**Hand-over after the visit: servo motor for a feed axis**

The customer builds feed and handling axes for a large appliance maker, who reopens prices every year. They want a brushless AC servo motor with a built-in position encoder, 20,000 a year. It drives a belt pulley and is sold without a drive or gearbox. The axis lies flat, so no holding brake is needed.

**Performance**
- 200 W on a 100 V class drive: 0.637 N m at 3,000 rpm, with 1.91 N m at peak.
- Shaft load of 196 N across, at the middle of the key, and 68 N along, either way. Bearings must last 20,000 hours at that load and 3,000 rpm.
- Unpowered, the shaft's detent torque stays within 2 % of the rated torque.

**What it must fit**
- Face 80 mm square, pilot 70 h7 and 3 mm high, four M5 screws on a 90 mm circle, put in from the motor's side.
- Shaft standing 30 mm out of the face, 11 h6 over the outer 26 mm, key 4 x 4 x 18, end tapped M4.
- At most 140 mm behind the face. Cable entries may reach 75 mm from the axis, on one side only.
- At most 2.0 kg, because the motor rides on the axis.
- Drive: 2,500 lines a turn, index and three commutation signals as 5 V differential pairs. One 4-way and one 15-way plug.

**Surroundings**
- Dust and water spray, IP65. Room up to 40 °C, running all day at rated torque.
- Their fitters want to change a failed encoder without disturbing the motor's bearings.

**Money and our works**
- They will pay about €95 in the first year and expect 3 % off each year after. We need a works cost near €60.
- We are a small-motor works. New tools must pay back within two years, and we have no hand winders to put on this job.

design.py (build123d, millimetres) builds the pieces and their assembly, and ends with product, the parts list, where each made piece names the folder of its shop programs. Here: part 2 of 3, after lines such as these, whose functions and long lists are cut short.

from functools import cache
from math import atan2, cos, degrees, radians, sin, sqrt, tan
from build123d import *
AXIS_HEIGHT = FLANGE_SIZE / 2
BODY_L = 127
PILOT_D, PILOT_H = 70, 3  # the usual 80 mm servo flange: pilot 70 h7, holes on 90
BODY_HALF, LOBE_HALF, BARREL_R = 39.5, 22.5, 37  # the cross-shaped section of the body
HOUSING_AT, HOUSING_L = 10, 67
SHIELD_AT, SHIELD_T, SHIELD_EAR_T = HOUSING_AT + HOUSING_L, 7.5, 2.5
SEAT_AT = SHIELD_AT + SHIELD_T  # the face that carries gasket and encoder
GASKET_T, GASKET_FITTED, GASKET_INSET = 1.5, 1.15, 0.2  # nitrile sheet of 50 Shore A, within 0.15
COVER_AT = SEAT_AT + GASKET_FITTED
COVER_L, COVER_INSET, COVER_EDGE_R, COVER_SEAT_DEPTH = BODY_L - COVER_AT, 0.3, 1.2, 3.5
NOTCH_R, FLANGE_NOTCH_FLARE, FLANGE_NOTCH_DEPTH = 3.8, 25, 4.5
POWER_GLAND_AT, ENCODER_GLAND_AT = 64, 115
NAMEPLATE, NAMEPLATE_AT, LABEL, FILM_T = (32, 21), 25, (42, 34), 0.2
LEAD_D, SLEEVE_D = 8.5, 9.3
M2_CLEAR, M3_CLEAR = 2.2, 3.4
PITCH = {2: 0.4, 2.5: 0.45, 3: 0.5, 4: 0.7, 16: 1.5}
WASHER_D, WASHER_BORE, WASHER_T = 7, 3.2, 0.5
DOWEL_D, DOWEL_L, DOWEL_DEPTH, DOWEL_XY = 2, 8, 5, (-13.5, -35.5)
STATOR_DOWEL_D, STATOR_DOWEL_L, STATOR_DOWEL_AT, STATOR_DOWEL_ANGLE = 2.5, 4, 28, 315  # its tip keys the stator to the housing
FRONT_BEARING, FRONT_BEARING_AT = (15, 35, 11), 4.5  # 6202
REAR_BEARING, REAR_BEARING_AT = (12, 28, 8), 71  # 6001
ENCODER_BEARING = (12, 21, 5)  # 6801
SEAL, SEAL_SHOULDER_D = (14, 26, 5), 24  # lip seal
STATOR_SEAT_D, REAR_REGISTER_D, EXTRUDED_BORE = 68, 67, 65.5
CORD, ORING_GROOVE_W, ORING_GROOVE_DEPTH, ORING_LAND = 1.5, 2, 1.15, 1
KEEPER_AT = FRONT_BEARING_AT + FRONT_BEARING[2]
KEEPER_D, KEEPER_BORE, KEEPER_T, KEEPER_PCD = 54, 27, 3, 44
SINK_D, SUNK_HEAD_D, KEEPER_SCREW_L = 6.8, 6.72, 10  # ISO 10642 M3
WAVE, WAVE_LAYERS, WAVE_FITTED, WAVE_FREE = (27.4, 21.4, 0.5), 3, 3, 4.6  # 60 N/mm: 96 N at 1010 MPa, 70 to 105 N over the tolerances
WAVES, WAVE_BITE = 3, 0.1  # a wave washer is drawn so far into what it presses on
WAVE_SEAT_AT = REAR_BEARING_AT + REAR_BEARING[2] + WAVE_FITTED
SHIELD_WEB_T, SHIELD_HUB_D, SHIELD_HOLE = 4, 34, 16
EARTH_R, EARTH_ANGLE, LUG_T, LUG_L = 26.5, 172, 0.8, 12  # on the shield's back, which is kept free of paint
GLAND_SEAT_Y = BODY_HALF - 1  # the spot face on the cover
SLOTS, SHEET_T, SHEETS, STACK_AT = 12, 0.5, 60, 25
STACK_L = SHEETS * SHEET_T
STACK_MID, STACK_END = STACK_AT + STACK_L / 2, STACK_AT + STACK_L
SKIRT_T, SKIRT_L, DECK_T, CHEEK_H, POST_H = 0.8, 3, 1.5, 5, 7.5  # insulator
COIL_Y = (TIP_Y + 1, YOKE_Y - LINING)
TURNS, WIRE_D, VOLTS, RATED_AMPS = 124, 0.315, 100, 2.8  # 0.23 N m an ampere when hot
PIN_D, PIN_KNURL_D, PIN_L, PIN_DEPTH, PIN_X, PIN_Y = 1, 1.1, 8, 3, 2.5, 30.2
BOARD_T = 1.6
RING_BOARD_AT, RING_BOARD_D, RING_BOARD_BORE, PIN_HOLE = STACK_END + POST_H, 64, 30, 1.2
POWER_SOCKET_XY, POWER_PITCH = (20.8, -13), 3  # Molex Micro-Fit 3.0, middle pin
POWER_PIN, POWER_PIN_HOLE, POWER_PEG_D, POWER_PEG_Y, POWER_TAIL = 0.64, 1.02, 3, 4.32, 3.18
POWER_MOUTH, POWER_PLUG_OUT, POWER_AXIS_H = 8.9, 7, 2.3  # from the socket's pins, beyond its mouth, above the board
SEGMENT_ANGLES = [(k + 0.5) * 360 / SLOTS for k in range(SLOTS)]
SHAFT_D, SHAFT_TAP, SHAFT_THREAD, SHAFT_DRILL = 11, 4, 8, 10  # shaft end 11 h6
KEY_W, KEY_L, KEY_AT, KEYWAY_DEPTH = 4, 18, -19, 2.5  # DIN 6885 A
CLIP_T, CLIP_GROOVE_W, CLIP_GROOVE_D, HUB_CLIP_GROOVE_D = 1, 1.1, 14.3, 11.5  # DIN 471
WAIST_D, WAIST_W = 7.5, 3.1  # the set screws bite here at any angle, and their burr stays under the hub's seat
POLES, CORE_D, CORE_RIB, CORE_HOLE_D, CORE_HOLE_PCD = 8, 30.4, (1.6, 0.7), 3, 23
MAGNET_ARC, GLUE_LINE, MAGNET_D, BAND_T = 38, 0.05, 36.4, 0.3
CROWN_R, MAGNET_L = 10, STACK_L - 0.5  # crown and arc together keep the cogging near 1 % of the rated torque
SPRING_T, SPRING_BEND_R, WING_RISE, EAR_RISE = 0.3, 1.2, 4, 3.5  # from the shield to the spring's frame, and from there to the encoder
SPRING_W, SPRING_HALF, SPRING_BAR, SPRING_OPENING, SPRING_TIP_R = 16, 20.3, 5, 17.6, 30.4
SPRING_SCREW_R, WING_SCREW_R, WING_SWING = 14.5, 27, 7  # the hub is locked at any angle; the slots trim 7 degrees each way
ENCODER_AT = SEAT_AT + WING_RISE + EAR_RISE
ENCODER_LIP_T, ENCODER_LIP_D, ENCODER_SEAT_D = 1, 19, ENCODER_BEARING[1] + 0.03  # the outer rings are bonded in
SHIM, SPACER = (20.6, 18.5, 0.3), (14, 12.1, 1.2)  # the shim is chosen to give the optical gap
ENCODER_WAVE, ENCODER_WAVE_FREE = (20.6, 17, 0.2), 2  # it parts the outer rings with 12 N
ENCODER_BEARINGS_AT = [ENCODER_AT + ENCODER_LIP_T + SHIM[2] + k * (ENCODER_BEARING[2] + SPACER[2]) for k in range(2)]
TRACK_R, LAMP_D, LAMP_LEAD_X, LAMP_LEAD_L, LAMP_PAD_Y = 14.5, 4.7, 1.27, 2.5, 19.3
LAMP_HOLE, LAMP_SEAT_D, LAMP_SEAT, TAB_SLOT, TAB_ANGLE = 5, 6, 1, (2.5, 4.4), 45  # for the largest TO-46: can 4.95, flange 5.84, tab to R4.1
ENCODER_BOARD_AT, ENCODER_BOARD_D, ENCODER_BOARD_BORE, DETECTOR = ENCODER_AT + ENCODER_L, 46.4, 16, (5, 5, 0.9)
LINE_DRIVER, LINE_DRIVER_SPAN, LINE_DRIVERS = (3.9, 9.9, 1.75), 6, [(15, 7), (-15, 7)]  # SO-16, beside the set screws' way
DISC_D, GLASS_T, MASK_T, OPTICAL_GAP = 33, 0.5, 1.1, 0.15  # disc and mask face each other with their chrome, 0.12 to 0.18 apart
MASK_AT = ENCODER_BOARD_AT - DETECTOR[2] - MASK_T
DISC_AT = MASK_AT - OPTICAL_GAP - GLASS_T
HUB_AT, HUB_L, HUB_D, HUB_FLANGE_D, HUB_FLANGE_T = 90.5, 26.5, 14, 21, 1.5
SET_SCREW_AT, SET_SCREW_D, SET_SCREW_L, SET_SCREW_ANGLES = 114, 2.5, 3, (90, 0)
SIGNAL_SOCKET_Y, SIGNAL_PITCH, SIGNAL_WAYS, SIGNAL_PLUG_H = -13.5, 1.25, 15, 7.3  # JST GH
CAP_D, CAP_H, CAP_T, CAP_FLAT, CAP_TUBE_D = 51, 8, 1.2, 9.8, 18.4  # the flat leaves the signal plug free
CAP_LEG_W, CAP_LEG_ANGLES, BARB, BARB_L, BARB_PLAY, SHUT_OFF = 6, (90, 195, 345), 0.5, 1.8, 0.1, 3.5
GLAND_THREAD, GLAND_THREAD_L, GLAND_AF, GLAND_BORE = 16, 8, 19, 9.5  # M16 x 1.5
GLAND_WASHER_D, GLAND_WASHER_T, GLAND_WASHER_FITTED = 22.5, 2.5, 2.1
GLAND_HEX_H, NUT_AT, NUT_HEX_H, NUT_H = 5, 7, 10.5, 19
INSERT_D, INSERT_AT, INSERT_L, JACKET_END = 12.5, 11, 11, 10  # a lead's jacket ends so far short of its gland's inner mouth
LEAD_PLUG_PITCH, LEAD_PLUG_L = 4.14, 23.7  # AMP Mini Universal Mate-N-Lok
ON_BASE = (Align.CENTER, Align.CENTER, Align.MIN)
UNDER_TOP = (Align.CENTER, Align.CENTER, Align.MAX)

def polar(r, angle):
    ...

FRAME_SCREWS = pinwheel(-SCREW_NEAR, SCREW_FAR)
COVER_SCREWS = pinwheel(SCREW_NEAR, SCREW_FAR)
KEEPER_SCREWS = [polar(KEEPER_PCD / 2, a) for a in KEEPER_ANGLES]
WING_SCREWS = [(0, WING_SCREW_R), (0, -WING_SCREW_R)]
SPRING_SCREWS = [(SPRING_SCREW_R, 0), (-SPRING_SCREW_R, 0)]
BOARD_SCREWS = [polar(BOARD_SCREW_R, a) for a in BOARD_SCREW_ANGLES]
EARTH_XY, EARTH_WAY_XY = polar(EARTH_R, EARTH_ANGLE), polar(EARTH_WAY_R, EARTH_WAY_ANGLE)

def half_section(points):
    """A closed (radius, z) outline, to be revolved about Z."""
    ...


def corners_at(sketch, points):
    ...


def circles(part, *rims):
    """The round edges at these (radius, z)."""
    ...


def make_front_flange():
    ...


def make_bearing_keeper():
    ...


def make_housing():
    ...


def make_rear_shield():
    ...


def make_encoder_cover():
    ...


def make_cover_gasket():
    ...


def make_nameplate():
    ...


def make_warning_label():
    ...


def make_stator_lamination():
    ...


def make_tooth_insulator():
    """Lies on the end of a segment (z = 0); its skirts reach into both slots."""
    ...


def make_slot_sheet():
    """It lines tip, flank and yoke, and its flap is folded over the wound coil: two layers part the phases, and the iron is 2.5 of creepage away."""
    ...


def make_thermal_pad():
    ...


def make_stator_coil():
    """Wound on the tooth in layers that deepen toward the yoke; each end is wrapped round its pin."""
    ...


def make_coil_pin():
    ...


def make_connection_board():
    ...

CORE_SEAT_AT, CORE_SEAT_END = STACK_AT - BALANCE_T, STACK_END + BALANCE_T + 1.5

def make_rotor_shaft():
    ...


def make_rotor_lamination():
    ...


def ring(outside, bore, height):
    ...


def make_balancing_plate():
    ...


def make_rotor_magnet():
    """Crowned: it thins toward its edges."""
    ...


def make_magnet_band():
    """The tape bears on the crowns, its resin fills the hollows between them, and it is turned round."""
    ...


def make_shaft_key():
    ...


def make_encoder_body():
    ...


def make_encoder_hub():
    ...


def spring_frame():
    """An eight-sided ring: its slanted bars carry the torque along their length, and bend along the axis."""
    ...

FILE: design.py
def spring_ear():
    """The foot that is screwed to the encoder, on +x."""
    tip = SPRING_SCREW_R - WASHER_D / 2
    with BuildSketch() as sketch:
        with Locations((tip, 0)):
            Rectangle(SPRING_HALF - tip, SPRING_W, align=(Align.MIN, Align.CENTER))
        fillet(sketch.vertices().group_by(Axis.X)[0], 3)
        with Locations(SPRING_SCREWS[0]):
            Circle(M3_CLEAR / 2, mode=Mode.SUBTRACT)
    return sketch.sketch


WING_ROOT = SPRING_HALF + 2 * SPRING_BEND_R + SPRING_T


def spring_wing():
    """The foot that is screwed to the shield, on +y, with its curved slot."""
    with BuildSketch() as sketch:
        with Locations((0, WING_ROOT)):
            Rectangle(SPRING_W, SPRING_W, align=(Align.CENTER, Align.MIN))
        Circle(SPRING_TIP_R, mode=Mode.INTERSECT)
        fillet(sketch.vertices().group_by(Axis.Y)[1], 1.5)
        with BuildLine(mode=Mode.PRIVATE) as arc:
            CenterArc((0, 0), WING_SCREW_R, 90 - WING_SWING, 2 * WING_SWING)
        SlotArc(arc.edges()[0], M3_CLEAR, mode=Mode.SUBTRACT)
    return sketch.sketch


def make_encoder_spring():
    """The encoder's torque arm, a gimbal that touches nothing but its four feet: 9 N/mm along the axis, about 400 N/mm across it
    either way, 400 N m/rad round it. It is fitted without preload. The wings lie on z = 0, the ears carry the encoder."""
    t, inner, outer = SPRING_T, SPRING_BEND_R, SPRING_BEND_R + SPRING_T
    frame, top, leg = WING_RISE - t, WING_RISE + EAR_RISE, SPRING_HALF + inner
    with BuildPart() as spring:
        with BuildSketch(Plane.XY.offset(frame)):
            add(spring_frame())
        with BuildSketch(Plane.XY.offset(top - t)):
            with PolarLocations(0, 2):
                add(spring_ear())
        with BuildSketch():
            with PolarLocations(0, 2):
                add(spring_wing())
        extrude(amount=t, dir=(0, 0, 1))
        with BuildSketch(Plane.YZ) as step:  # down to the wings
            Polygon((SPRING_HALF - 1, frame + t), (SPRING_HALF - 1, frame), (leg, frame), (leg, 0), (WING_ROOT + 0.5, 0), (WING_ROOT + 0.5, t), (leg + t, t), (leg + t, frame + t), align=None)
            fillet(corners_at(step, [(leg, frame), (leg + t, t)]), inner)
            fillet(corners_at(step, [(leg + t, frame + t), (leg, 0)]), outer)
            mirror(about=Plane.YZ)
        with BuildSketch(Plane.XZ) as fold:  # up and back to the ears
            Polygon((SPRING_HALF - 1, frame + t), (SPRING_HALF - 1, frame), (leg + t, frame), (leg + t, top), (SPRING_HALF - 1, top), (SPRING_HALF - 1, top - t), (leg, top - t), (leg, frame + t), align=None)
            fillet(corners_at(fold, [(leg, frame + t), (leg, top - t)]), inner)
            fillet(corners_at(fold, [(leg + t, frame), (leg + t, top)]), outer)
            mirror(about=Plane.YZ)
        extrude(amount=SPRING_W / 2, both=True)
    return spring.part


BARB_Z, LEG_R = -BOARD_T - BARB_PLAY, ENCODER_BOARD_D / 2 + BARB_PLAY
BARB_TIP, LEG_LEAN = ENCODER_BOARD_D / 2 - BARB, tan(radians(SHUT_OFF))


def cap_leg():
    """On +x; it leans in toward its barb, which hooks under the board's edge."""
    root, tip = CAP_H - CAP_T, BARB_Z - BARB_L
    lean = (root - BARB_Z) * LEG_LEAN
    with BuildPart() as leg:
        with BuildSketch(Plane.XZ):
            Polygon((LEG_R + lean, root), (LEG_R, BARB_Z), (BARB_TIP, BARB_Z), (BARB_TIP + 0.02, BARB_Z - 0.4), (LEG_R, tip), (LEG_R + CAP_T - 0.05, tip),
                    (LEG_R + CAP_T + lean, root), align=None)
        extrude(amount=CAP_LEG_W, both=True)
        with BuildSketch(Plane.XY.offset(root)):
            Rectangle(2 * CAP_D, CAP_LEG_W)
        extrude(amount=tip - root, taper=1, mode=Mode.INTERSECT)
    return leg.part


def barb_windows():
    """The mould's steel reaches down through these to the barbs."""
    with BuildPart() as window:
        for z in (BARB_Z, CAP_H):
            grow = (z - BARB_Z) * LEG_LEAN
            with BuildSketch(Plane.XY.offset(z)):
                with Locations((LEG_R + grow, 0)):
                    Rectangle(LEG_R - BARB_TIP + 0.6 + 2 * grow, CAP_LEG_W + 2 * grow, align=(Align.MAX, Align.CENTER))
        loft()
    return [Rot(0, 0, a) * window.part for a in CAP_LEG_ANGLES]


def make_encoder_cap():
    """Its tube stands on the board (z = 0) and shuts the turning hub in; the signal cores lie on its lid."""
    leg, windows = cap_leg(), barb_windows()
    with BuildPart() as cap:
        with BuildSketch(Plane.XY.offset(CAP_H)) as lid:
            Circle(CAP_D / 2)
            with Locations((0, -CAP_FLAT)):
                Rectangle(CAP_D, CAP_D, align=(Align.CENTER, Align.MAX), mode=Mode.SUBTRACT)
            fillet(lid.vertices().group_by(Axis.Y)[0], 1)
        extrude(amount=-CAP_T)
        fillet(cap.edges().group_by(Axis.Z)[-1], 0.4)
        with BuildSketch(Plane.XY.offset(CAP_H - CAP_T)):
            Circle(CAP_TUBE_D / 2)
            Circle(CAP_TUBE_D / 2 - CAP_T - 0.1, mode=Mode.SUBTRACT)
        extrude(amount=CAP_T - CAP_H, taper=1)
        fillet(circles(cap, (CAP_TUBE_D / 2 - CAP_T / 2, CAP_H - CAP_T)), 0.4)
        add(windows, mode=Mode.SUBTRACT)
        with Locations(*[Rot(0, 0, a) for a in CAP_LEG_ANGLES]):
            add(leg)
    return cap.part


def make_encoder_board():
    with BuildPart() as board:
        with BuildSketch():
            Circle(ENCODER_BOARD_D / 2)
            Circle(ENCODER_BOARD_BORE / 2, mode=Mode.SUBTRACT)
            with Locations(*BOARD_SCREWS):
                Circle(M2_CLEAR / 2, mode=Mode.SUBTRACT)
        extrude(amount=BOARD_T)
    return board.part


def make_encoder_disc():
    return ring(DISC_D, HUB_D + 0.2, GLASS_T)


def block(length, width, height):
    with BuildPart() as part:
        Box(length, width, height, align=ON_BASE)
    return part.part


def make_encoder_detector():
    return block(*DETECTOR)


def make_encoder_mask():
    return block(DETECTOR[0] - 1, DETECTOR[1] - 1, MASK_T)


def make_line_driver():
    """SO-16; its feet stand on the board (z = 0)."""
    width, length, height = LINE_DRIVER
    with BuildPart() as driver:
        with Locations((0, 0, 0.1)):
            Box(width, length, height - 0.1, align=ON_BASE)
        with GridLocations(LINE_DRIVER_SPAN - 1.1, 1.27, 2, 8):
            Box(1.1, 0.4, 1, align=ON_BASE)
    return driver.part


def make_encoder_lamp():
    """TO-46 can with a collimating lens; z = 0 is the top of its flange."""
    with BuildPart() as lamp:
        Cylinder(LAMP_D / 2, 6, align=ON_BASE)
        fillet(lamp.edges().sort_by(Axis.Z)[-1], 1.8)
        with BuildSketch():  # flange and index tab
            Circle(5.4 / 2)
            Rectangle(3.7, 1, rotation=TAB_ANGLE, align=(Align.MIN, Align.CENTER))
        extrude(amount=-0.3)
        with GridLocations(2 * LAMP_LEAD_X, 1, 2, 1):
            Cylinder(0.225, LAMP_LEAD_L, align=UNDER_TOP)
    return lamp.part


# ================================================================ standard parts
def ball_row(size, play=0.0):
    """Balls and cage as the ring that they sweep"""
    bore, outside, width = size
    with BuildPart() as row:
        with Locations((0, 0, width / 2)):
            Torus(bore / 2 + 0.14 * (outside - bore), 0.1 * (outside - bore) + play)
    return row.part


def bearing_inner(size):
    bore, outside, width = size
    with BuildPart() as part:
        Cylinder((bore + 0.32 * (outside - bore)) / 2, width, align=ON_BASE)
        add(ball_row(size))
        Hole(bore / 2)
    return part.part


def bearing_outer(size):
    bore, outside, width = size
    with BuildPart() as part:
        Cylinder(outside / 2, width, align=ON_BASE)
        chamfer(part.edges().filter_by(GeomType.CIRCLE), 0.3)
        Hole((bore + 0.32 * (outside - bore) + 0.5) / 2)
        add(ball_row(size, 0.03), mode=Mode.SUBTRACT)
    return part.part


def wave_washer(size, fitted, layers=1):
    """Drawn at the fitted height; layers are welded crest to crest."""
    outside, bore, t = size
    lap = 0.05
    pitch = (fitted + 2 * WAVE_BITE - lap) / layers
    rise = (pitch + lap - t) / 2
    rims = [Edge.make_spline([Vector(*polar(d / 2, a), rise * (1 + cos(radians(WAVES * a))) - WAVE_BITE) for a in range(0, 360, 10)], periodic=True) for d in (bore, outside)]
    with BuildPart() as washer:
        with Locations(*[Location((0, 0, k * pitch), (0, 0, k * 180 / WAVES)) for k in range(layers)]):
            add(Solid.extrude(Face.make_surface_from_curves(*rims), (0, 0, t)))
    return washer.part


def make_shaft_seal():
    bore, outside, width = SEAL
    with BuildPart() as seal:  # fitted with its lip toward the weather
        revolve(half_section([(outside / 2, 0), (outside / 2, width), (outside / 2 - 1.3, width), (outside / 2 - 1.3, 1.3), (bore / 2 + 1.8, 1.3),
                              (bore / 2 + 1.8, width - 0.6), (bore / 2 + 0.6, width - 0.6), (bore / 2 - 0.1, width - 1.4), (bore / 2 - 0.1, width - 1.8),
                              (bore / 2 + 0.7, 1.3), (bore / 2 + 0.7, 0)]), Axis.Z)
    return seal.part


def circlip(groove_d, lug, back):
    """DIN 471, as it sits in its groove."""
    with BuildPart() as clip:
        with BuildSketch():
            with Locations((0, -back / 4)):
                Circle(groove_d / 2 + 0.75 * back)
            with Locations((0, groove_d / 2 + lug / 2 - 0.6)):
                RectangleRounded(7.4, lug, 1.2)
            Circle(groove_d / 2, mode=Mode.SUBTRACT)
            Rectangle(1, groove_d, align=(Align.CENTER, Align.MIN), mode=Mode.SUBTRACT)
            with Locations((2, groove_d / 2 + lug / 2 - 0.5), (-2, groove_d / 2 + lug / 2 - 0.5)):
                Circle(0.8, mode=Mode.SUBTRACT)
        extrude(amount=CLIP_T)
    return clip.part


def o_ring(bore):
    with BuildPart() as part:
        Torus((bore + CORD) / 2, CORD / 2)
    return part.part


def pan_screw(d, length):
    """ISO 7045, cross recess."""
    head, height = {2: (4, 1.6), 3: (5.6, 2.4)}[d]
    with BuildPart() as screw:
        Cylinder(head / 2, height, align=ON_BASE)
        fillet(screw.edges().sort_by(Axis.Z)[-1], 0.55 * height)
        Cylinder(d / 2, length, align=UNDER_TOP)
        chamfer(screw.edges().sort_by(Axis.Z)[0], 0.12 * d)
        for plane in (Plane.XZ, Plane.YZ):
            with BuildSketch(plane):
                Polygon((-0.5 * d, height), (-0.15 * d, 0.3 * height), (0.15 * d, 0.3 * height), (0.5 * d, height), align=None)
            extrude(amount=0.12 * d, both=True, mode=Mode.SUBTRACT)
    return screw.part


def make_keeper_screw():
    with BuildPart() as screw:  # ISO 10642 M3 x 10
        Cylinder(3 / 2, KEEPER_SCREW_L, align=UNDER_TOP)
        chamfer(screw.edges().sort_by(Axis.Z)[0], 0.3)
        Cone(3 / 2, SUNK_HEAD_D / 2, (SUNK_HEAD_D - 3) / 2, align=UNDER_TOP)
        with BuildSketch():
            RegularPolygon(2 / 2, 6, major_radius=False)
        extrude(amount=-1.3, mode=Mode.SUBTRACT)
    return screw.part


def make_set_screw():
    with BuildPart() as screw:  # ISO 4026 M2.5 x 3
        Cylinder(SET_SCREW_D / 2, SET_SCREW_L, align=UNDER_TOP)
        chamfer(screw.edges().sort_by(Axis.Z)[0], 0.3)
        with BuildSketch():
            RegularPolygon(1.3 / 2, 6, major_radius=False)
        extrude(amount=-1.2, mode=Mode.SUBTRACT)
    return screw.part


def dowel(d, length):
    with BuildPart() as pin:
        Cylinder(d / 2, length, align=ON_BASE)
        chamfer(pin.edges().filter_by(GeomType.CIRCLE), d / 10)
    return pin.part


def hexagon_blank(z, height):
    """A hexagon across GLAND_AF with its corners turned off."""
    corner = GLAND_AF / 2 / cos(radians(30)) - 0.2
    with BuildPart() as part:
        with BuildSketch(Plane.XY.offset(z)):
            RegularPolygon(GLAND_AF / 2, 6, major_radius=False)
        extrude(amount=height)
        revolve(half_section([(0, z), (corner - 0.6, z), (corner, z + 0.4), (corner, z + height - 0.8), (corner - 1.1, z + height), (0, z + height)]),
                Axis.Z, mode=Mode.INTERSECT)
    return part.part


def make_gland_body():
    """z = 0 is the face that bears on the washer."""
    with BuildPart() as body:
        add(hexagon_blank(0, GLAND_HEX_H))
        revolve(half_section([(0, -GLAND_THREAD_L), (GLAND_THREAD / 2 - 0.8, -GLAND_THREAD_L), (GLAND_THREAD / 2, 0.8 - GLAND_THREAD_L), (GLAND_THREAD / 2, 0),
                              (GLAND_WASHER_D / 2, 0), (GLAND_WASHER_D / 2, 1), (GLAND_THREAD / 2, 1), (GLAND_THREAD / 2, NUT_AT + NUT_HEX_H - 1),
                              (INSERT_D / 2 + 0.8, NUT_AT + NUT_HEX_H - 1), (INSERT_D / 2 + 0.8, INSERT_AT + INSERT_L - 1), (0, INSERT_AT + INSERT_L - 1)]), Axis.Z)
        with Locations((0, 0, INSERT_AT + INSERT_L)):
            CounterBoreHole(GLAND_BORE / 2, INSERT_D / 2, INSERT_L)
    return body.part


def make_gland_nut():
    with BuildPart() as nut:
        Cylinder(GLAND_AF / 2 - 0.05, NUT_H, align=ON_BASE)
        fillet(nut.edges().sort_by(Axis.Z)[-1], 4.4)
        add(hexagon_blank(0, NUT_HEX_H))
        revolve(half_section([(0, 0), (GLAND_THREAD / 2, 0), (GLAND_THREAD / 2, NUT_HEX_H), (INSERT_D / 2 + 0.9, NUT_HEX_H + 1),
                              (INSERT_D / 2 + 0.9, INSERT_AT + INSERT_L - NUT_AT), (GLAND_BORE / 2, INSERT_AT + INSERT_L - NUT_AT),
                              (GLAND_BORE / 2, NUT_H), (0, NUT_H)]), Axis.Z, mode=Mode.SUBTRACT)
    return nut.part


def make_earth_lug():
    with BuildPart() as lug:  # the barrel points along x
        with BuildSketch():
            Circle(WASHER_D / 2)
            Rectangle(LUG_L - 4, 3, align=(Align.MIN, Align.CENTER))
            Circle(WASHER_BORE / 2, mode=Mode.SUBTRACT)
        extrude(amount=LUG_T)
        with BuildSketch(Plane.YZ.offset(LUG_L)):
            with Locations((0, 1.7)):
                Circle(1.7)
        extrude(amount=-6)
        with BuildSketch(Plane.YZ.offset(LUG_L)):
            with Locations((0, 1.7)):
                Circle(1)
        extrude(amount=-5, mode=Mode.SUBTRACT)
    return lug.part


def make_power_socket():
    """Right-angled; the origin is its middle pin, the mouth looks along y."""
    with BuildPart() as socket:
        with Locations((0, -1, 0)):
            Box(12.65, POWER_MOUTH + 1, 4.6, align=(Align.CENTER, Align.MIN, Align.MIN))
        with Locations((0, POWER_MOUTH, POWER_AXIS_H)):
            with GridLocations(POWER_PITCH, 1, 3, 1):
                Box(2.6, 6.5, 2.6, align=(Align.CENTER, Align.MAX, Align.CENTER), mode=Mode.SUBTRACT)
        with Locations((0, POWER_MOUTH - 2.5, 4.6)):
            Box(1.4, 1.4, 0.9, align=ON_BASE)
        with GridLocations(POWER_PITCH, 1, 3, 1):
            Box(POWER_PIN, POWER_PIN, POWER_TAIL, align=UNDER_TOP)
        with Locations((0, POWER_PEG_Y)):
            Cylinder(POWER_PEG_D / 2 - 0.05, POWER_TAIL, align=UNDER_TOP)
    return socket.part


def make_power_plug():
    """The origin lies in the socket's mouth."""
    with BuildPart() as plug:
        Box(9.85, POWER_PLUG_OUT, 4.2, align=(Align.CENTER, Align.MIN, Align.CENTER))
        with GridLocations(POWER_PITCH, 1, 3, 1):
            Box(2.5, 6.4, 2.5, align=(Align.CENTER, Align.MAX, Align.CENTER))
        with BuildSketch(Plane.YZ):  # the latch
            Polygon((2, 2), (3.5, 2), (3.5, 3.3), (6.5, 3.3), (6.5, 4.1), (-4.8, 4.1), (-4.8, 3.4), (-4, 2.6), (-3.25, 2.6), (-3.25, 3.3), (2, 3.3), align=None)
        extrude(amount=1.5, both=True)
    return plug.part


SIGNAL_ROW = (SIGNAL_WAYS - 1) * SIGNAL_PITCH


def make_signal_socket():
    with BuildPart() as socket:
        Box(SIGNAL_ROW + 4.5, 4.25, 4.2, align=ON_BASE)
        with Locations((0, 0, 1.6)):
            Box(SIGNAL_ROW + 2.6, 2.7, 3, align=ON_BASE, mode=Mode.SUBTRACT)
        with Locations((SIGNAL_ROW / 2, 1.6, 1.6)):  # the key's slot
            Box(1.1, 0.6, 3, align=ON_BASE, mode=Mode.SUBTRACT)
    return socket.part


def make_signal_plug():
    with BuildPart() as plug:
        with Locations((0, 0, 1.6)):
            Box(SIGNAL_ROW + 2.5, 2.6, SIGNAL_PLUG_H - 1.6, align=ON_BASE)
        with Locations((SIGNAL_ROW / 2, 1.5, 1.6)):
            Box(1, 0.6, SIGNAL_PLUG_H - 1.6, align=ON_BASE)
    return plug.part


def lead_plug_ways(columns, rows):
    return [((c - (columns - 1) / 2) * LEAD_PLUG_PITCH, (r + 0.5) * LEAD_PLUG_PITCH + 0.75) for c in range(columns) for r in range(rows)]


def lead_plug(columns, rows):
    """Lies on z = 0; the cores come in at x = 0."""
    width, height = columns * LEAD_PLUG_PITCH + 1.5, rows * LEAD_PLUG_PITCH + 1.5
    with BuildPart() as plug:
        Box(LEAD_PLUG_L - 9, width, height, align=(Align.MIN, Align.CENTER, Align.MIN))
        with BuildSketch(Plane.YZ.offset(LEAD_PLUG_L)):
            with Locations(*lead_plug_ways(columns, rows)):
                RectangleRounded(3.5, 3.5, 0.7)
                Circle(1.1, mode=Mode.SUBTRACT)
        extrude(amount=-9)
        with BuildSketch(Plane.XZ):  # the latch, which also keys it
            Polygon((9, height), (11, height), (11, height + 1.2), (20, height + 1.2), (20, height + 2.4), (4, height + 2.4), (4, height + 1.2),
                    (9, height + 1.2), align=None)
        extrude(amount=2, both=True)
    return plug.part


# ================================================================ places
MOTOR = Location((0, 0, AXIS_HEIGHT), (90, 0, 0))
FORWARD, BACKWARD, UP = [0, 1, 0], [0, -1, 0], [0, 0, 1]
FLIP = Rot(0, 180, 0)


def at(station, xy=(0, 0), turn=0):
    return MOTOR * Pos(*xy, station) * Rot(0, 0, turn)


def point(x, y, station):
    return [x, -station, AXIS_HEIGHT + y]


def way(angle):
    """The direction across the axis at that angle, seen from behind."""
    x, y = polar(1, angle)
    return [x, 0, y]


def lead(d, finish, points, first=None, last=None):
    """A cable on the fixed body; between its ends it runs as its neighbours lie."""
    points = [Vector(*p) for p in points]
    ways = [((points[k] - points[max(k - 1, 0)]).normalized() if k else Vector()) + ((points[k + 1] - points[k]).normalized() if k + 1 < len(points) else Vector())
            for k in range(len(points))]
    ways[0], ways[-1] = Vector(*first) if first else ways[0], Vector(*last) if last else ways[-1]
    return {"d": d, "finish": finish, "through": [["frame", list(p), list(w.normalized())] for p, w in zip(points, ways)]}


def named(piece, numbers):
    return [f"{piece}-{n}" for n in numbers]


def put(copies, source=None, travel=None, **more):
    step = {"put": [copies] if isinstance(copies, str) else copies, **more}
    return {**step, "from": source, "travel": travel} if source else step


if __name__ == "__main__":
    stator_lamination, rotor_lamination = make_stator_lamination(), make_rotor_lamination()
    insulator, slot_sheet, thermal_pad, coil, coil_pin = make_tooth_insulator(), make_slot_sheet(), make_thermal_pad(), make_stator_coil(), make_coil_pin()
    magnet, balancing_plate = make_rotor_magnet(), make_balancing_plate()
    encoder_inner, encoder_outer, line_driver = bearing_inner(ENCODER_BEARING), bearing_outer(ENCODER_BEARING), make_line_driver()
    washer, spring_washer = ring(WASHER_D, WASHER_BORE, WASHER_T), ring(WASHER_D, WASHER_BORE, WASHER_T)
    frame_screw, cover_screw, short_screw, board_screw = pan_screw(3, 12), pan_screw(3, 45), pan_screw(3, 8), pan_screw(2, 6)
    keeper_screw, set_screw = make_keeper_screw(), make_set_screw()
    gland_washer, gland_body, gland_nut = ring(GLAND_WASHER_D, GLAND_THREAD, GLAND_WASHER_T), make_gland_body(), make_gland_nut()
    gland_insert = ring(INSERT_D, LEAD_D, INSERT_L + 0.6)

    segments = [at(STACK_MID, turn=a) for a in SEGMENT_ANGLES]
    stack_ends = [s * end * Pos(0, 0, STACK_L / 2) for s in segments for end in (Rot(), FLIP)]
    encoder_bearings = [at(station) for station in ENCODER_BEARINGS_AT]
    between_bearings = encoder_bearings[0] * Pos(0, 0, ENCODER_BEARING[2])
    frame_seats = [at(FLANGE_NOTCH_DEPTH, xy) * FLIP for xy in FRAME_SCREWS] + [at(SHIELD_AT + SHIELD_EAR_T, xy) for xy in FRAME_SCREWS]
    cover_seats = [at(BODY_L - COVER_SEAT_DEPTH, xy) for xy in COVER_SCREWS]
    wing_seats = [at(SEAT_AT + SPRING_T, xy) for xy in WING_SCREWS]
    lug_place = at(SEAT_AT, EARTH_XY, degrees(atan2(EARTH_WAY_XY[1] - EARTH_XY[1], EARTH_WAY_XY[0] - EARTH_XY[0])))
    earth_seat = lug_place * Pos(0, 0, LUG_T)
    seats, on_washers = frame_seats + cover_seats + wing_seats + [earth_seat], Pos(0, 0, 2 * WASHER_T)
    gland_seats = [Pos(point(0, BODY_HALF, POWER_GLAND_AT)), Pos(point(0, GLAND_SEAT_Y, ENCODER_GLAND_AT))]
    glands = [seat * Pos(0, 0, GLAND_WASHER_FITTED) for seat in gland_seats]
    gland_turns, nut_turns = (55, 30), (25, 50)
    power_socket = at(RING_BOARD_AT + BOARD_T, POWER_SOCKET_XY)
    signal_socket = at(ENCODER_BOARD_AT + BOARD_T, (0, SIGNAL_SOCKET_Y))
    power_lead_plug, encoder_lead_plug = Location((110, -233, 0), (0, 0, -50)), Location((92, -243, 0), (0, 0, -70))

    assembly = Compound(children=[
        at(0) * make_front_flange(),  # Front flange-1
        at(HOUSING_AT) * make_housing(),  # Housing-1
        at(SHIELD_AT) * make_rear_shield(),  # Rear shield-1
        at(COVER_AT) * make_encoder_cover(),  # Encoder cover-1
        at(SEAT_AT - (GASKET_T - GASKET_FITTED) / 2) * make_cover_gasket(),  # Cover gasket-1
        Pos(point(0, BODY_HALF, NAMEPLATE_AT)) * make_nameplate(),  # Nameplate-1
        at(BODY_L) * make_warning_label(),  # Warning label-1
        at(SHIELD_AT - DOWEL_DEPTH + 0.2, DOWEL_XY) * dowel(DOWEL_D, DOWEL_L),  # Dowel-1
        at(STATOR_DOWEL_AT, turn=STATOR_DOWEL_ANGLE) * Pos(BARREL_R - STATOR_DOWEL_L) * Rot(0, 90, 0) * dowel(STATOR_DOWEL_D, STATOR_DOWEL_L),  # Stator dowel-1
        at(HOUSING_AT + ORING_LAND + ORING_GROOVE_W / 2) * o_ring(STATOR_SEAT_D - 2 * CORD),  # Front O ring-1
        at(SHIELD_AT - ORING_LAND - ORING_GROOVE_W / 2) * o_ring(REAR_REGISTER_D - 2 * CORD),  # Rear O ring-1
        *[s * Pos(0, 0, k * SHEET_T - STACK_L / 2) * stator_lamination for s in segments for k in range(SHEETS)],  # Stator lamination
        *[end * insulator for end in stack_ends],  # Tooth insulator
        *[end * Pos(0, sum(COIL_Y) / 2) * thermal_pad for end in stack_ends],  # Thermal pad
        *[s * side * slot_sheet for s in segments for side in (Rot(), FLIP)],  # Slot sheet
        *[s * coil for s in segments],  # Stator coil
        *[s * Pos(x, PIN_Y, STACK_L / 2 + CHEEK_H - PIN_DEPTH) * coil_pin for s in segments for x in (PIN_X, -PIN_X)],  # Coil pin
        at(RING_BOARD_AT) * make_connection_board(),  # Connection board-1
        power_socket * make_power_socket(),  # Power socket-1
        power_socket * Pos(0, POWER_MOUTH, POWER_AXIS_H) * make_power_plug(),  # Power plug-1
        lug_place * make_earth_lug(),  # Earth lug-1
        at(0) * make_rotor_shaft(),  # Rotor shaft-1
        Pos(point(0, SHAFT_D / 2 - KEYWAY_DEPTH, KEY_AT)) * make_shaft_key(),  # Shaft key-1
        *[at(STACK_AT + k * SHEET_T) * rotor_lamination for k in range(SHEETS)],  # Rotor lamination
        *[at(station) * balancing_plate for station in (CORE_SEAT_AT, STACK_END)],  # Balancing plate
        *[at(STACK_AT + GLUE_LINE, turn=k * 360 / POLES) * magnet for k in range(POLES)],  # Rotor magnet
        at(STACK_AT) * make_magnet_band(),  # Magnet band-1
        at(FRONT_BEARING_AT) * bearing_inner(FRONT_BEARING),  # Front bearing inner ring-1
        at(FRONT_BEARING_AT) * bearing_outer(FRONT_BEARING),  # Front bearing outer ring-1
        at(REAR_BEARING_AT) * bearing_inner(REAR_BEARING),  # Rear bearing inner ring-1
        at(REAR_BEARING_AT) * bearing_outer(REAR_BEARING),  # Rear bearing outer ring-1
        at(KEEPER_AT) * make_bearing_keeper(),  # Bearing keeper-1
        *[at(KEEPER_AT + KEEPER_T - (SINK_D - SUNK_HEAD_D) / 2, xy) * keeper_screw for xy in KEEPER_SCREWS],  # Keeper screw, thread lock
        at(FRONT_BEARING_AT - CLIP_T) * circlip(CLIP_GROOVE_D, 3.6, 2.2),  # Shaft circlip-1
        at(SEAL[2] - PILOT_H) * FLIP * make_shaft_seal(),  # Shaft seal-1
        at(WAVE_SEAT_AT - WAVE_FITTED) * wave_washer(WAVE, WAVE_FITTED, WAVE_LAYERS),  # Wave washer-1
        at(ENCODER_AT) * make_encoder_body(),  # Encoder body-1
        at(HUB_AT) * make_encoder_hub(),  # Encoder hub-1
        *[place * encoder_inner for place in encoder_bearings],  # Encoder bearing inner ring
        *[place * encoder_outer for place in encoder_bearings],  # Encoder bearing outer ring
        between_bearings * ring(*SPACER),  # Encoder spacer-1
        between_bearings * wave_washer(ENCODER_WAVE, SPACER[2]),  # Encoder wave washer-1
        at(ENCODER_AT + ENCODER_LIP_T) * ring(*SHIM),  # Encoder shim-1
        at(ENCODER_BEARINGS_AT[0] - CLIP_T) * circlip(HUB_CLIP_GROOVE_D, 3.3, 1.8),  # Hub circlip-1
        at(DISC_AT) * make_encoder_disc(),  # Encoder disc-1
        at(ENCODER_AT + LAMP_SEAT, (0, TRACK_R)) * make_encoder_lamp(),  # Encoder lamp-1
        at(MASK_AT, (0, TRACK_R)) * make_encoder_mask(),  # Encoder mask-1
        at(ENCODER_BOARD_AT - DETECTOR[2], (0, TRACK_R)) * make_encoder_detector(),  # Encoder detector-1
        at(ENCODER_BOARD_AT) * make_encoder_board(),  # Encoder board-1
        at(ENCODER_BOARD_AT + BOARD_T) * make_encoder_cap(),  # Encoder cap-1
        signal_socket * make_signal_socket(),  # Signal socket-1
        signal_socket * make_signal_plug(),  # Signal plug-1
        *[at(ENCODER_BOARD_AT + BOARD_T, xy) * line_driver for xy in LINE_DRIVERS],  # Line driver
        *[at(ENCODER_BOARD_AT + BOARD_T, xy) * board_screw for xy in BOARD_SCREWS],  # Board screw, thread lock
        at(SEAT_AT) * make_encoder_spring(),  # Encoder leaf spring-1
        *[at(ENCODER_AT - SPRING_T, xy) * FLIP * short_screw for xy in SPRING_SCREWS],  # Spring screw, thread lock
        *[at(SET_SCREW_AT, turn=a) * Pos(WAIST_D / 2 + SET_SCREW_L) * Rot(0, 90, 0) * set_screw for a in SET_SCREW_ANGLES],  # Set screw, thread lock
        *[seat * washer for seat in seats],  # Captive washer
        *[seat * Pos(0, 0, WASHER_T) * spring_washer for seat in seats],  # Captive spring washer
        *[seat * on_washers * frame_screw for seat in frame_seats],  # Frame screw
        *[seat * on_washers * cover_screw for seat in cover_seats],  # Cover screw
        *[seat * on_washers * short_screw for seat in wing_seats],  # Wing screw
        earth_seat * on_washers * short_screw,  # Earth screw-1
        *[seat * Pos(0, 0, (GLAND_WASHER_FITTED - GLAND_WASHER_T) / 2) * gland_washer for seat in gland_seats],  # Gland washer
        *[place * Rot(0, 0, a) * gland_body for place, a in zip(glands, gland_turns)],  # Gland body
        *[place * Pos(0, 0, INSERT_AT) * gland_insert for place in glands],  # Gland insert
        *[place * Pos(0, 0, NUT_AT) * Rot(0, 0, a) * gland_nut for place, a in zip(glands, nut_turns)],  # Gland nut
        power_lead_plug * lead_plug(2, 2),  # Power lead plug-1
        encoder_lead_plug * lead_plug(5, 3),  # Encoder lead plug-1
    ])

    # ------------------------------------------------------------ leads
    gland_ends = [GLAND_WASHER_FITTED - GLAND_THREAD_L + y for y in (BODY_HALF, GLAND_SEAT_Y)]
    power_run = [point(0, gland_ends[0] + JACKET_END, POWER_GLAND_AT), (0, -POWER_GLAND_AT, 108), (2, -62, 126), (5, -52, 140), (12, -34, 148), (21, -12, 146), (30, 11, 129), (41, 24, 103),
                 (53, 26, 80), (66, 14, 52), (76, -20, 24), (80, -65, 13), (81, -103, 13), (81, -130, 13), (75, -155, 13), (73, -173, 13), (79, -190, 13), (84, -205, 13)]
    sleeve_run = [point(0, gland_ends[1] + JACKET_END, ENCODER_GLAND_AT), (0, -ENCODER_GLAND_AT, 108), (0, -114, 119)]

    encoder_run = [sleeve_run[-1], (2, -100, 140), (10, -75, 151), (22, -40, 153), (33, -12, 138), (43, 4, 114), (51, 10, 89), (58, 4, 58), (66, -20, 22), (76, -62, 4.3),
                   (83, -101, 4.3), (77, -128, 4.3), (72, -150, 4.3), (73, -170, 4.3), (78, -187, 4.3), (82, -202, 4.3)]
    down, sleeve_way, lead_way = [0, 0, -1], [0, 0.22, 1], [0.35, -1, 0]
    power_colours = ("red PVC", "white PVC", "blue PVC", "green PVC")
    signal_colours = [f"{c} PVC" for c in ("red", "black", "orange", "yellow", "brown", "white", "orange", "yellow", "brown", "pink", "blue", "purple", "green", "grey", "black")]
    signal_bundle = [((7 - k) * 0.4, (k % 3 - 1) * 0.9) for k in range(SIGNAL_WAYS)]
    plug_back = POWER_SOCKET_XY[1] + POWER_MOUTH + POWER_PLUG_OUT
    plug_level = RING_BOARD_AT + BOARD_T + POWER_AXIS_H
    lug_mouth, lug_way = (lug_place * Pos(LUG_L - 1, 0, 1.7)).position, lug_place.x_axis.direction
    board_top = ENCODER_BOARD_AT + BOARD_T
    signal_top, loop_level = board_top + SIGNAL_PLUG_H, board_top + CAP_H + 2.5

    def out_of_gland(k):
        """A power core from its jacket to the gland's mouth, where it lies level with the plug."""
        x = (1.5 - k) * 1.8
        return [point(x, gland_ends[0] + JACKET_END, POWER_GLAND_AT), point(x, gland_ends[0], plug_level)]

    def signal_core(k, u, v):
        """It lies on the cap in a loop, which lets the cover stand a hand's way off while the plug is reached."""
        x, level = (k - 7) * SIGNAL_PITCH, loop_level + v
        return [point(u, gland_ends[1] + JACKET_END, ENCODER_GLAND_AT + v), point(u, gland_ends[1], ENCODER_GLAND_AT + 2 + v), point(u - 3, 25 - u / 2, level - 0.4),
                point(*polar(24 - u, 145), level), point(*polar(25 - u, 190), level), point(*polar(27 - 0.4 * u, 225), level), point(x - 5, -25 + u / 2, level),
                point(x, SIGNAL_SOCKET_Y - 6.5, loop_level + 0.5), point(x, SIGNAL_SOCKET_Y - 1.6, loop_level - 0.3), point(x, SIGNAL_SOCKET_Y, signal_top)]

    def lamp_wire(x):
        """Across the body's front and up its side, clear of the wing screw, to the board."""
        side, outside = 70 - 2 * x, ENCODER_BOARD_D / 2 + 2
        return [point(x, TRACK_R, ENCODER_AT - 1.2), point(*polar(outside - 3, side), ENCODER_AT - 1.2), point(*polar(outside, side), ENCODER_AT + 2),
                point(*polar(outside, side), board_top), point(*polar(outside - 2.5, side + 7), board_top + 3.4), point(x, LAMP_PAD_Y, board_top)]

    def tails(run, plug, ways, bundle, colours, d):
        """The loose cores between a jacket's end and its plug."""
        end, along = Vector(*run[-1]), Vector(*lead_way).normalized()
        across = Vector(0, 0, 1).cross(along)
        return [lead(d, colour, [end + across * u + Vector(0, 0, v), (plug * Pos(0, y, z)).position], lead_way, plug.x_axis.direction)
                for (y, z), (u, v), colour in zip(ways, bundle, colours)]

    # Rails, both from the servo drive, which also holds fuse, overload protection, dynamic brake and stop circuit:
    #   U V W  100 V AC class, 2.8 A rated, 8.4 A peak: power lead 4 x 0.75 mm2, power plug, connection board, 12 coils in star
    #   earth  fourth core of the power lead, through the rear shield to the lug on its back; from there through bare seats and screws to housing, flange and cover
    #   +5 V   220 mA: encoder lead (6 pairs, 5 V, 0 V, screen), signal plug, encoder board with two line drivers; the detector feeds the lamp
    cables = [
        lead(LEAD_D, "black PVC", power_run, UP, lead_way),
        lead(SLEEVE_D, "black rubber", sleeve_run, UP, sleeve_way),  # the encoder lead's first stretch, in its sleeve
        lead(LEAD_D, "black PVC", encoder_run, sleeve_way, lead_way),
        *[lead(1.7, power_colours[k], [*out_of_gland(k), point(11 + (1 - k) * POWER_PITCH, 21 + (1 - k), plug_level),
                                       point(POWER_SOCKET_XY[0] + (1 - k) * POWER_PITCH, plug_back, plug_level)], down, down) for k in range(3)],
        lead(1.7, power_colours[3], [*out_of_gland(3), point(-8, 24, plug_level + 2), point(-14, 19.5, SHIELD_AT - 3), point(*EARTH_WAY_XY, SEAT_AT - SHIELD_WEB_T), lug_mouth], down, -lug_way),
        *[lead(0.8, signal_colours[k], signal_core(k, u, v), down, FORWARD) for k, (u, v) in enumerate(signal_bundle)],
        *[lead(0.7, colour, lamp_wire(x), last=FORWARD) for x, colour in ((LAMP_LEAD_X, "red PVC"), (-LAMP_LEAD_X, "black PVC"))],
        *tails(power_run, power_lead_plug, lead_plug_ways(2, 2), [(u, v) for u in (-1.2, 1.2) for v in (-1.2, 1.2)], power_colours, 1.7),
        *tails(encoder_run, encoder_lead_plug, lead_plug_ways(5, 3), [(u * 1.2, v * 1.4) for u in range(-2, 3) for v in (-1, 0, 1)], signal_colours, 0.8),
    ]

    # ------------------------------------------------------------ joins and order
    stacks = [named("Stator lamination", range(k * SHEETS + 1, (k + 1) * SHEETS + 1)) for k in range(SLOTS)]
    core, magnets = named("Rotor lamination", range(1, SHEETS + 1)), named("Rotor magnet", range(1, POLES + 1))
    plates, set_screws = named("Balancing plate", (1, 2)), named("Set screw, thread lock", (1, 2))
    joins, segment_groups = [], []
    for k, stack in enumerate(stacks):
        pair, wound = (2 * k + 1, 2 * k + 2), f"Stator coil-{k + 1}"
        ends, pads, sheets, pins = (named(piece, pair) for piece in ("Tooth insulator", "Thermal pad", "Slot sheet", "Coil pin"))
        joins += [[a, b, "glue"] for a, b in zip(stack, stack[1:])]  # self-bonding sheet
        joins += [[stack[SHEETS // 2], stacks[k - 1][SHEETS // 2], "weld"]]
        joins += [[ends[0], stack[-1], "glue"], [ends[1], stack[0], "glue"], [wound, ends[0], "glue"]]  # the coil traps insulators, pads and sheets; varnish then binds them all
        joins += [[sheet, stack[SHEETS // 2], "glue"] for sheet in sheets] + [[pads[0], stack[-1], "glue"], [pads[1], stack[0], "glue"]]
        joins += [j for pin in pins for j in ([pin, ends[0], "press"], [pin, wound, "solder"], [pin, "Connection board-1", "solder"])]
        segment_groups.append({"group": f"segment {k + 1}", "steps": [
            put(stack[0]), *[put(sheet, BACKWARD, 2) for sheet in stack[1:]],  # the die stacks and bonds them, and gives out whole packs
            put(sheets[0], way(SEGMENT_ANGLES[k]), 8), put(sheets[1], way(SEGMENT_ANGLES[k] + 180), 8),
            put(ends[0], BACKWARD, 6), put(ends[1], FORWARD, 6), put(pads[0], BACKWARD, 8), put(pads[1], FORWARD, 8),
            put(pins, BACKWARD, 6), put(wound, in_place="wound")]})  # the slot sheets' flaps stand open for winding, and are folded over after it
    joins += [[stack[SHEETS // 2], "Housing-1", "press"] for stack in stacks[::4]]
    joins += [[a, b, "glue"] for a, b in zip(core, core[1:])]  # self-bonding sheet
    joins += [[sheet, "Rotor shaft-1", "press"] for sheet in core + plates]  # on the knurl
    joins += [[plates[1], core[-1], "glue"]]  # it goes on with the magnets' adhesive on its face, and is cured with them
    joins += [j for m in magnets for j in ([m, plates[0], "glue"], ["Magnet band-1", m, "glue"])]  # the main bond is the magnet's back on the core
    joins += [
        ["Shaft key-1", "Rotor shaft-1", "press"], ["Encoder cap-1", "Encoder board-1", "snap"], ["Stator dowel-1", "Housing-1", "press"],
        ["Dowel-1", "Housing-1", "press"], ["Shaft seal-1", "Front flange-1", "press"],  # tight by their standard fits, drawn at nominal size
        ["Front bearing inner ring-1", "Rotor shaft-1", "press"], ["Rear bearing inner ring-1", "Rotor shaft-1", "press"],
        *[[f"Encoder bearing inner ring-{n}", "Encoder hub-1", "press"] for n in (1, 2)],
        *[[f"Encoder bearing outer ring-{n}", "Encoder body-1", "glue"] for n in (1, 2)],
        ["Shaft circlip-1", "Rotor shaft-1", "snap"], ["Hub circlip-1", "Encoder hub-1", "snap"],
        ["Encoder disc-1", "Encoder hub-1", "glue"], ["Encoder lamp-1", "Encoder body-1", "glue"], ["Encoder mask-1", "Encoder detector-1", "glue"],
        ["Encoder detector-1", "Encoder board-1", "solder"], ["Signal socket-1", "Encoder board-1", "solder"], ["Power socket-1", "Connection board-1", "solder"],
        *[[f"Line driver-{n}", "Encoder board-1", "solder"] for n in (1, 2)],
        ["Signal plug-1", "Signal socket-1", "press"],  # it latches as well; the latch is not drawn
        ["Power plug-1", "Power socket-1", "snap"],
        ["Nameplate-1", "Housing-1", "glue"], ["Warning label-1", "Encoder cover-1", "glue"],
    ]

    def screwed(piece, numbers, first_washer, source, travel):
        """The washers come captive on their screw and go in with it; they are listed one by one"""
        washers = range(first_washer, first_washer + len(numbers))
        return [put(named(name, which), source, travel) for name, which in (("Captive washer", washers), ("Captive spring washer", washers), (piece, numbers))]

    def gland(n):
        return [put(f"Gland washer-{n}", UP, 5), put(f"Gland body-{n}", UP, 12), put(f"Gland insert-{n}", UP, 14), put(f"Gland nut-{n}", UP, 20)]

    def bearing(name, n=1):
        return [f"{name} bearing inner ring-{n}", f"{name} bearing outer ring-{n}"]

    order = [
        put("Housing-1"), put("Stator dowel-1", way(STATOR_DOWEL_ANGLE), 6),  # pressed flush over a mandrel that backs the wall, with a sealant that bears the heat of the shrink fit
        *segment_groups,
        {"group": "stator ring", "steps": [put("@segment 1"), *[put(f"@segment {k}", BACKWARD, 50) for k in range(2, SLOTS + 1)]]},  # closed on a mandrel, clamped and welded
        {"group": "connection board", "steps": [put("Connection board-1"), put("Power socket-1", BACKWARD, 5)]},
        {"group": "stator", "steps": [put("@stator ring"), put("@connection board", BACKWARD, 6)]},  # then the winding is trickled with varnish, baked and flash tested
        put("@stator", FORWARD, 65),  # into the housing at 150 C, a notch over the stator dowel
        put("Dowel-1", BACKWARD, 8),
        # each lead comes with its plugs on and its gland threaded on it; the inner end passes the tapped hole before the gland is screwed in
        put("Power plug-1", path=[[0, 0, 7], [0, -30, 0]]),  # while the bore is still empty
        *gland(1),
        {"group": "rotor core", "steps": [put(core[0]), *[put(sheet, BACKWARD, 2) for sheet in core[1:]]]},  # the die stacks and bonds them, ribs in line
        {"group": "rotor", "steps": [
            put("Rotor shaft-1"), put(plates[0], BACKWARD, 97), put("@rotor core", BACKWARD, 97),
            *[put(m, way(k * 360 / POLES), 8) for k, m in enumerate(magnets)], put(plates[1], BACKWARD, 65),
            put("Magnet band-1", in_place="wound"), put(bearing("Rear"), BACKWARD, 50)]},
        {"group": "front end", "steps": [
            put("Front flange-1"), put(bearing("Front"), BACKWARD, 15), put("Bearing keeper-1", BACKWARD, 5),
            put(named("Keeper screw, thread lock", (1, 2, 3)), BACKWARD, 12), put("Front O ring-1", BACKWARD, 8), put("@rotor", BACKWARD, 52),  # a tube backs the inner ring
            put("Shaft circlip-1", FORWARD, 38), put("Shaft seal-1", FORWARD, 35)]},
        put("@front end", FORWARD, 110),
        *screwed("Frame screw", (1, 2, 3, 4), 1, FORWARD, 22),
        {"group": "rear end", "steps": [put("Rear shield-1"), put("Rear O ring-1", FORWARD, 8), put("Wave washer-1", FORWARD, 14)]},
        put("@rear end", BACKWARD, 50),  # over the last 15 mm the earth core is drawn through its hole
        *screwed("Frame screw", (5, 6, 7, 8), 5, BACKWARD, 20),
        put("Earth lug-1", BACKWARD, 10), *screwed("Earth screw", (1,), 15, BACKWARD, 16),
        {"group": "encoder board", "steps": [
            put("Encoder board-1"), put("Encoder detector-1", FORWARD, 3), put("Encoder mask-1", FORWARD, 3), put("Signal socket-1", BACKWARD, 3),
            put(named("Line driver", (1, 2)), BACKWARD, 3)]},  # the mask is aligned to the detector's windows
        {"group": "encoder spindle", "steps": [
            put("Encoder hub-1"), put(bearing("Encoder", 2), FORWARD, 16), put("Encoder spacer-1", FORWARD, 11), put("Encoder wave washer-1", FORWARD, 11),
            put(bearing("Encoder", 1), FORWARD, 10), put("Hub circlip-1", FORWARD, 5),
            put("Encoder disc-1", BACKWARD, 14)]},  # pushed under a microscope until its track runs true within 0.005; then its glue is cured
        {"group": "encoder", "steps": [
            put("Encoder body-1"), put("Encoder lamp-1", FORWARD, 14),
            put("Encoder shim-1", BACKWARD, 18),  # chosen from the measured heights of disc, rim and mask
            put("@encoder spindle", BACKWARD, 22),  # the bond sets with the wave washer holding the outer rings apart
            put("@encoder board", BACKWARD, 14),  # shifted in its screws' play, with the disc turning, until A and B are strongest and a quarter line apart
            put(named("Board screw, thread lock", (1, 2, 3, 4)), BACKWARD, 10), put("Encoder leaf spring-1", FORWARD, 5),
            put(named("Spring screw, thread lock", (1, 2)), FORWARD, 12)]},
        put("@encoder", BACKWARD, 34),
        *screwed("Wing screw", (1, 2), 13, BACKWARD, 35),  # in the middle of their slots; the hub finds its place along the shaft with the spring at rest
        *[put(screw, way(a), 8) for screw, a in zip(set_screws, SET_SCREW_ANGLES)],  # direct current holds the rotor on a pole, and the hub is first turned to the U track's edge
        put("Encoder cap-1", BACKWARD, 12),  # after the slots have trimmed the U signal to the U winding's voltage
        put("Cover gasket-1", BACKWARD, 36),
        put("Signal plug-1", BACKWARD, 6),
        {"group": "cover", "steps": [put("Encoder cover-1"), *gland(2)]},
        put("@cover", BACKWARD, 36),
        *screwed("Cover screw", (1, 2, 3, 4), 9, BACKWARD, 50),
        put("Shaft key-1", UP, 6), put("Nameplate-1", UP, 3), put("Warning label-1", BACKWARD, 3),
        put("Power lead plug-1", UP, 20), put("Encoder lead plug-1", UP, 20),
    ]

    def made(folder, material, finish):
        return {"folder": folder, "material": material, "finish": finish}

    def bought(name, material, finish, grams, **more):
        return {"bought": name, "material": material, "finish": finish, "grams": grams, **more}

    def gland_thread(male, start, end):
        return {"male": male, "d": GLAND_THREAD, "pitch": PITCH[GLAND_THREAD], "from": [0, 0, start], "to": [0, 0, end]}

    def fit(d, z, size, **more):
        return {"at": [d / 2, 0, z], "size": size, **more}

    def place(r, z, within, angle=0):
        return {"at": [*polar(r, angle), z], "place": within}

    def sizes(size):
        return " x ".join(map(str, size))

    gland_name = "cable gland M16x1.5, polyamide, IP68, for cable 5 to 10"
    product = {
        "name": "AC servo motor 200 W 100 V, 80 mm flange, with optical encoder",
        "yearly": 20000,
        "pieces": {
            "Front flange": made("front_flange", "aluminium A380", "#aaa7a4 paint"),
            "Housing": made("housing", "aluminium 6063-T6", "#b2b3b6 anodised aluminium"),
            "Rear shield": made("rear_shield", "aluminium A380", "#aaa7a4 paint"),
            "Encoder cover": made("encoder_cover", "aluminium A380", "#aaa7a4 paint"),
            "Cover gasket": made("cover_gasket", "rubber NBR", "black rubber"),
            "Nameplate": made("nameplate", "PET", "#141c34 plastic"),
            "Warning label": made("warning_label", "PET", "white plastic"),
            "Bearing keeper": made("bearing_keeper", "mild steel S235", "zinc steel"),
            "Stator lamination": made("stator_lamination", "electrical steel M400-50A", "steel"),
            "Tooth insulator": made("tooth_insulator", "PBT-GF30 V0", "#e8e2cf plastic"),
            "Thermal pad": made("thermal_pad", "silicone", "#7f9fc4 plastic"),  # a heat-conducting, ceramic-filled grade
            "Connection board": made("connection_board", "FR4", "green plastic"),
            "Rotor shaft": made("rotor_shaft", "steel C45", "steel"),
            "Rotor lamination": made("rotor_lamination", "electrical steel M400-50A", "steel"),
            "Balancing plate": made("balancing_plate", "brass C260", "brass"),
            "Encoder body": made("encoder_body", "aluminium A380", "aluminium"),
            "Encoder hub": made("encoder_hub", "stainless steel 303", "stainless steel"),
            "Encoder leaf spring": {**made("encoder_spring", "stainless spring steel 301", "stainless steel"), "flexible": True},
            "Encoder board": made("encoder_board", "FR4", "green plastic"),
            "Encoder cap": made("encoder_cap", "PC V0", "black plastic"),
            "Stator coil": bought(f"enamelled copper wire {WIRE_D} mm class F, {TURNS} turns wound on the tooth, 2.45 ohm", "copper", "copper", 8),  # only the wire is bought
            "Slot sheet": bought("slot liner, polyester film 0.125 class B, supplied cut and creased", "PET", "white plastic", 0.14),
            "Coil pin": bought(f"terminal pin {PIN_D} x {PIN_L} with knurled shank, tinned brass", "brass", "tin", 0.05),
            "Rotor magnet": bought(f"NdFeB arc magnet N42SH, nickel plated, back R15.25, crown R{CROWN_R}, {MAGNET_L} long", "neodymium", "nickel", 6.5),
            "Magnet band": bought("glass tape 0.08 in epoxy, wound and cured", "glass fibre epoxy", "#c9b76a plastic", 3.6),  # only the tape is bought; it is wound and cured on the rotor
            "Shaft key": bought("parallel key DIN 6885 A 4x4x18", "steel C45", "steel", 2.2),
            "Front bearing inner ring": bought("BEARING 6202 C3", "bearing steel 100Cr6", "steel", 19),  # all four bearings are shielded and greased for life
            "Front bearing outer ring": bought("BEARING 6202 C3", "bearing steel 100Cr6", "steel", 26),  # C3 leaves about 0.01 of clearance on a k5 journal
            "Rear bearing inner ring": bought("BEARING 6001 C3", "bearing steel 100Cr6", "steel", 9),
            "Rear bearing outer ring": bought("BEARING 6001 C3", "bearing steel 100Cr6", "steel", 13),
            "Encoder bearing inner ring": {"bought": "BEARING 6801"},
            "Encoder bearing outer ring": {"bought": "BEARING 6801"},
            "Wave washer": bought(f"bearing preload wave washer {sizes(WAVE)}, {WAVE_LAYERS} layers crest to crest, free height {WAVE_FREE}", "spring steel", "blackened steel", 2.7, flexible=True),
            "Encoder wave washer": bought(f"bearing preload wave washer {sizes(ENCODER_WAVE)}, free height {ENCODER_WAVE_FREE}", "spring steel", "blackened steel", 0.17, flexible=True),
            "Encoder spacer": bought(f"ground inner-ring spacer {sizes(SPACER)}", "steel", "steel", 0.37),
            "Encoder shim": bought(f"shim ring {sizes(SHIM)}, from a set of 0.1 to 0.6 in steps of 0.02", "stainless steel 304", "stainless steel", 0.15),
            "Shaft circlip": bought("circlip DIN 471 15x1", "spring steel", "blackened steel", 0.67, flexible=True),
            "Hub circlip": bought("circlip DIN 471 12x1", "spring steel", "blackened steel", 0.5, flexible=True),
            "Shaft seal": bought("radial shaft lip seal 14x26x5 NBR", "rubber NBR", "black rubber", 3),
            "Front O ring": {"bought": "ORING 65x1.5", "material": "rubber NBR"},
            "Rear O ring": {"bought": "ORING 64x1.5", "material": "rubber NBR"},
            "Dowel": {"bought": "ISO2338 2x8"},
            "Stator dowel": {"bought": "ISO2338 2.5x4"},
            "Encoder disc": bought("glass code disc 33 mm, 2500 lines, index and 8-pole commutation tracks", "glass", "clear", 0.9),
            "Encoder mask": bought(f"glass slit reticle 4 x 4 x {MASK_T}", "glass", "clear", 0.04),
            "Encoder detector": bought("photodiode array iC-PT3325, optoQFN32, 5 V", "epoxy", "black plastic", 0.06),
            "Line driver": bought("quad RS-422 line driver AM26C31QD, SO-16, 5 V", "epoxy", "black plastic", 0.15),  # six of the eight channels are used
            "Encoder lamp": bought("infrared LED 850 nm, TO-46 with lens, 1.5 V 20 mA", "steel", "nickel", 0.3),  # its can is isolated from both leads
            "Power socket": bought("header Molex Micro-Fit 3.0 43650-0300, 3 ways, 600 V 8.5 A", "PA6-GF30 V0", "black plastic", 0.8),
            "Power plug": bought("keyed plug Molex Micro-Fit 3.0 43645-0300, 3 ways, 600 V 8.5 A", "PA6 V0", "black plastic", 0.8, flexible=True),  # only its latch bends
            "Signal socket": bought("header JST GH BM15B-GHS-TBT, 15 ways, 50 V 1 A", "PA6-GF30 V0", "#e8e2cf plastic", 0.5),
            "Signal plug": bought("keyed plug JST GH GHR-15V-S, 15 ways, 50 V 1 A", "PBT-GF30 V0", "white plastic", 0.4),
            "Power lead plug": bought("keyed plug AMP 172167-1, 4 ways, 600 V 9.5 A", "PA6 V0", "white plastic", 2),
            "Encoder lead plug": bought("keyed plug AMP 172171-1, 15 ways", "PA6 V0", "white plastic", 6),
            "Earth lug": bought("crimp ring terminal M3, 0.5 to 1 mm2, tinned copper", "copper", "tin", 0.6),
            "Gland body": bought(gland_name, "PA6", "black plastic", 4, threads=[gland_thread(True, 0, -GLAND_THREAD_L), gland_thread(True, GLAND_HEX_H, NUT_AT + NUT_HEX_H - 1)]),
            "Gland nut": bought("dome nut M16x1.5 of the cable gland", "PA6", "black plastic", 3, threads=[gland_thread(False, 0, NUT_HEX_H)]),
            "Gland insert": bought("sealing insert of the cable gland, NBR", "rubber NBR", "black rubber", 0.9),  # the nut closes it on the lead; drawn at the lead's size
            "Gland washer": bought("sealing washer M16, NBR", "rubber NBR", "black rubber", 0.6),
            "Frame screw": {"bought": "ISO7045 M3x12"},
            "Cover screw": bought("pan head screw JIS B 1111 M3x45, cross recess", "steel", "zinc steel", 2.4,
                                  threads=[{"male": True, "d": 3, "pitch": PITCH[3], "from": [0, 0, 0], "to": [0, 0, -45]}]),
            "Wing screw": {"bought": "ISO7045 M3x8"},
            "Earth screw": {"bought": "ISO7045 M3x8"},
            "Spring screw, thread lock": {"bought": "ISO7045 M3x8"},
            "Board screw, thread lock": {"bought": "ISO7045 M2x6"},
            "Keeper screw, thread lock": {"bought": "ISO10642 M3x10"},
            "Set screw, thread lock": {"bought": "ISO4026 M2.5x3"},
            "Captive washer": {"bought": "ISO7089 M3"},
            "Captive spring washer": {"bought": "DIN137 M3", "finish": "zinc steel"},
        },
        "bodies": {
            "frame": ["Front flange-1"],
            "rotor": ["Rotor shaft-1", "Shaft key-1", *core, *plates, *magnets, "Magnet band-1", "Front bearing inner ring-1", "Rear bearing inner ring-1", "Shaft circlip-1",
                      "Encoder hub-1", "Encoder disc-1", "Hub circlip-1", "Encoder spacer-1", *named("Encoder bearing inner ring", (1, 2)), *set_screws],
        },
        "joins": joins,
        "joints": [{"name": "shaft", "type": "hinge", "on": "frame", "moves": "rotor", "at": point(0, 0, STACK_MID), "axis": FORWARD}],
        # speed is the rated one; winding and bearings allow 5000 rpm
        "drives": [{"joint": "shaft", "by": ["Stator coil-1", "Rotor magnet-1"], "rated": 0.637, "peak": 1.91, "speed": 3000 * 6, "brake": False}],
        "tools": [{"on": "Rotor shaft-1", "at": point(0, 0, KEY_AT), "payload_kg": 20}],  # a motor has no payload: this is the radial load that its shaft may take
        "cables": cables,
        "order": order,
        "show": [{"move": {"shaft": 90}, "seconds": 0.8}, {"move": {"shaft": -90}, "seconds": 1}, {"move": {"shaft": 1440}, "seconds": 3, "steady": True},
                 {"move": {"shaft": 1080}, "seconds": 1.2}],
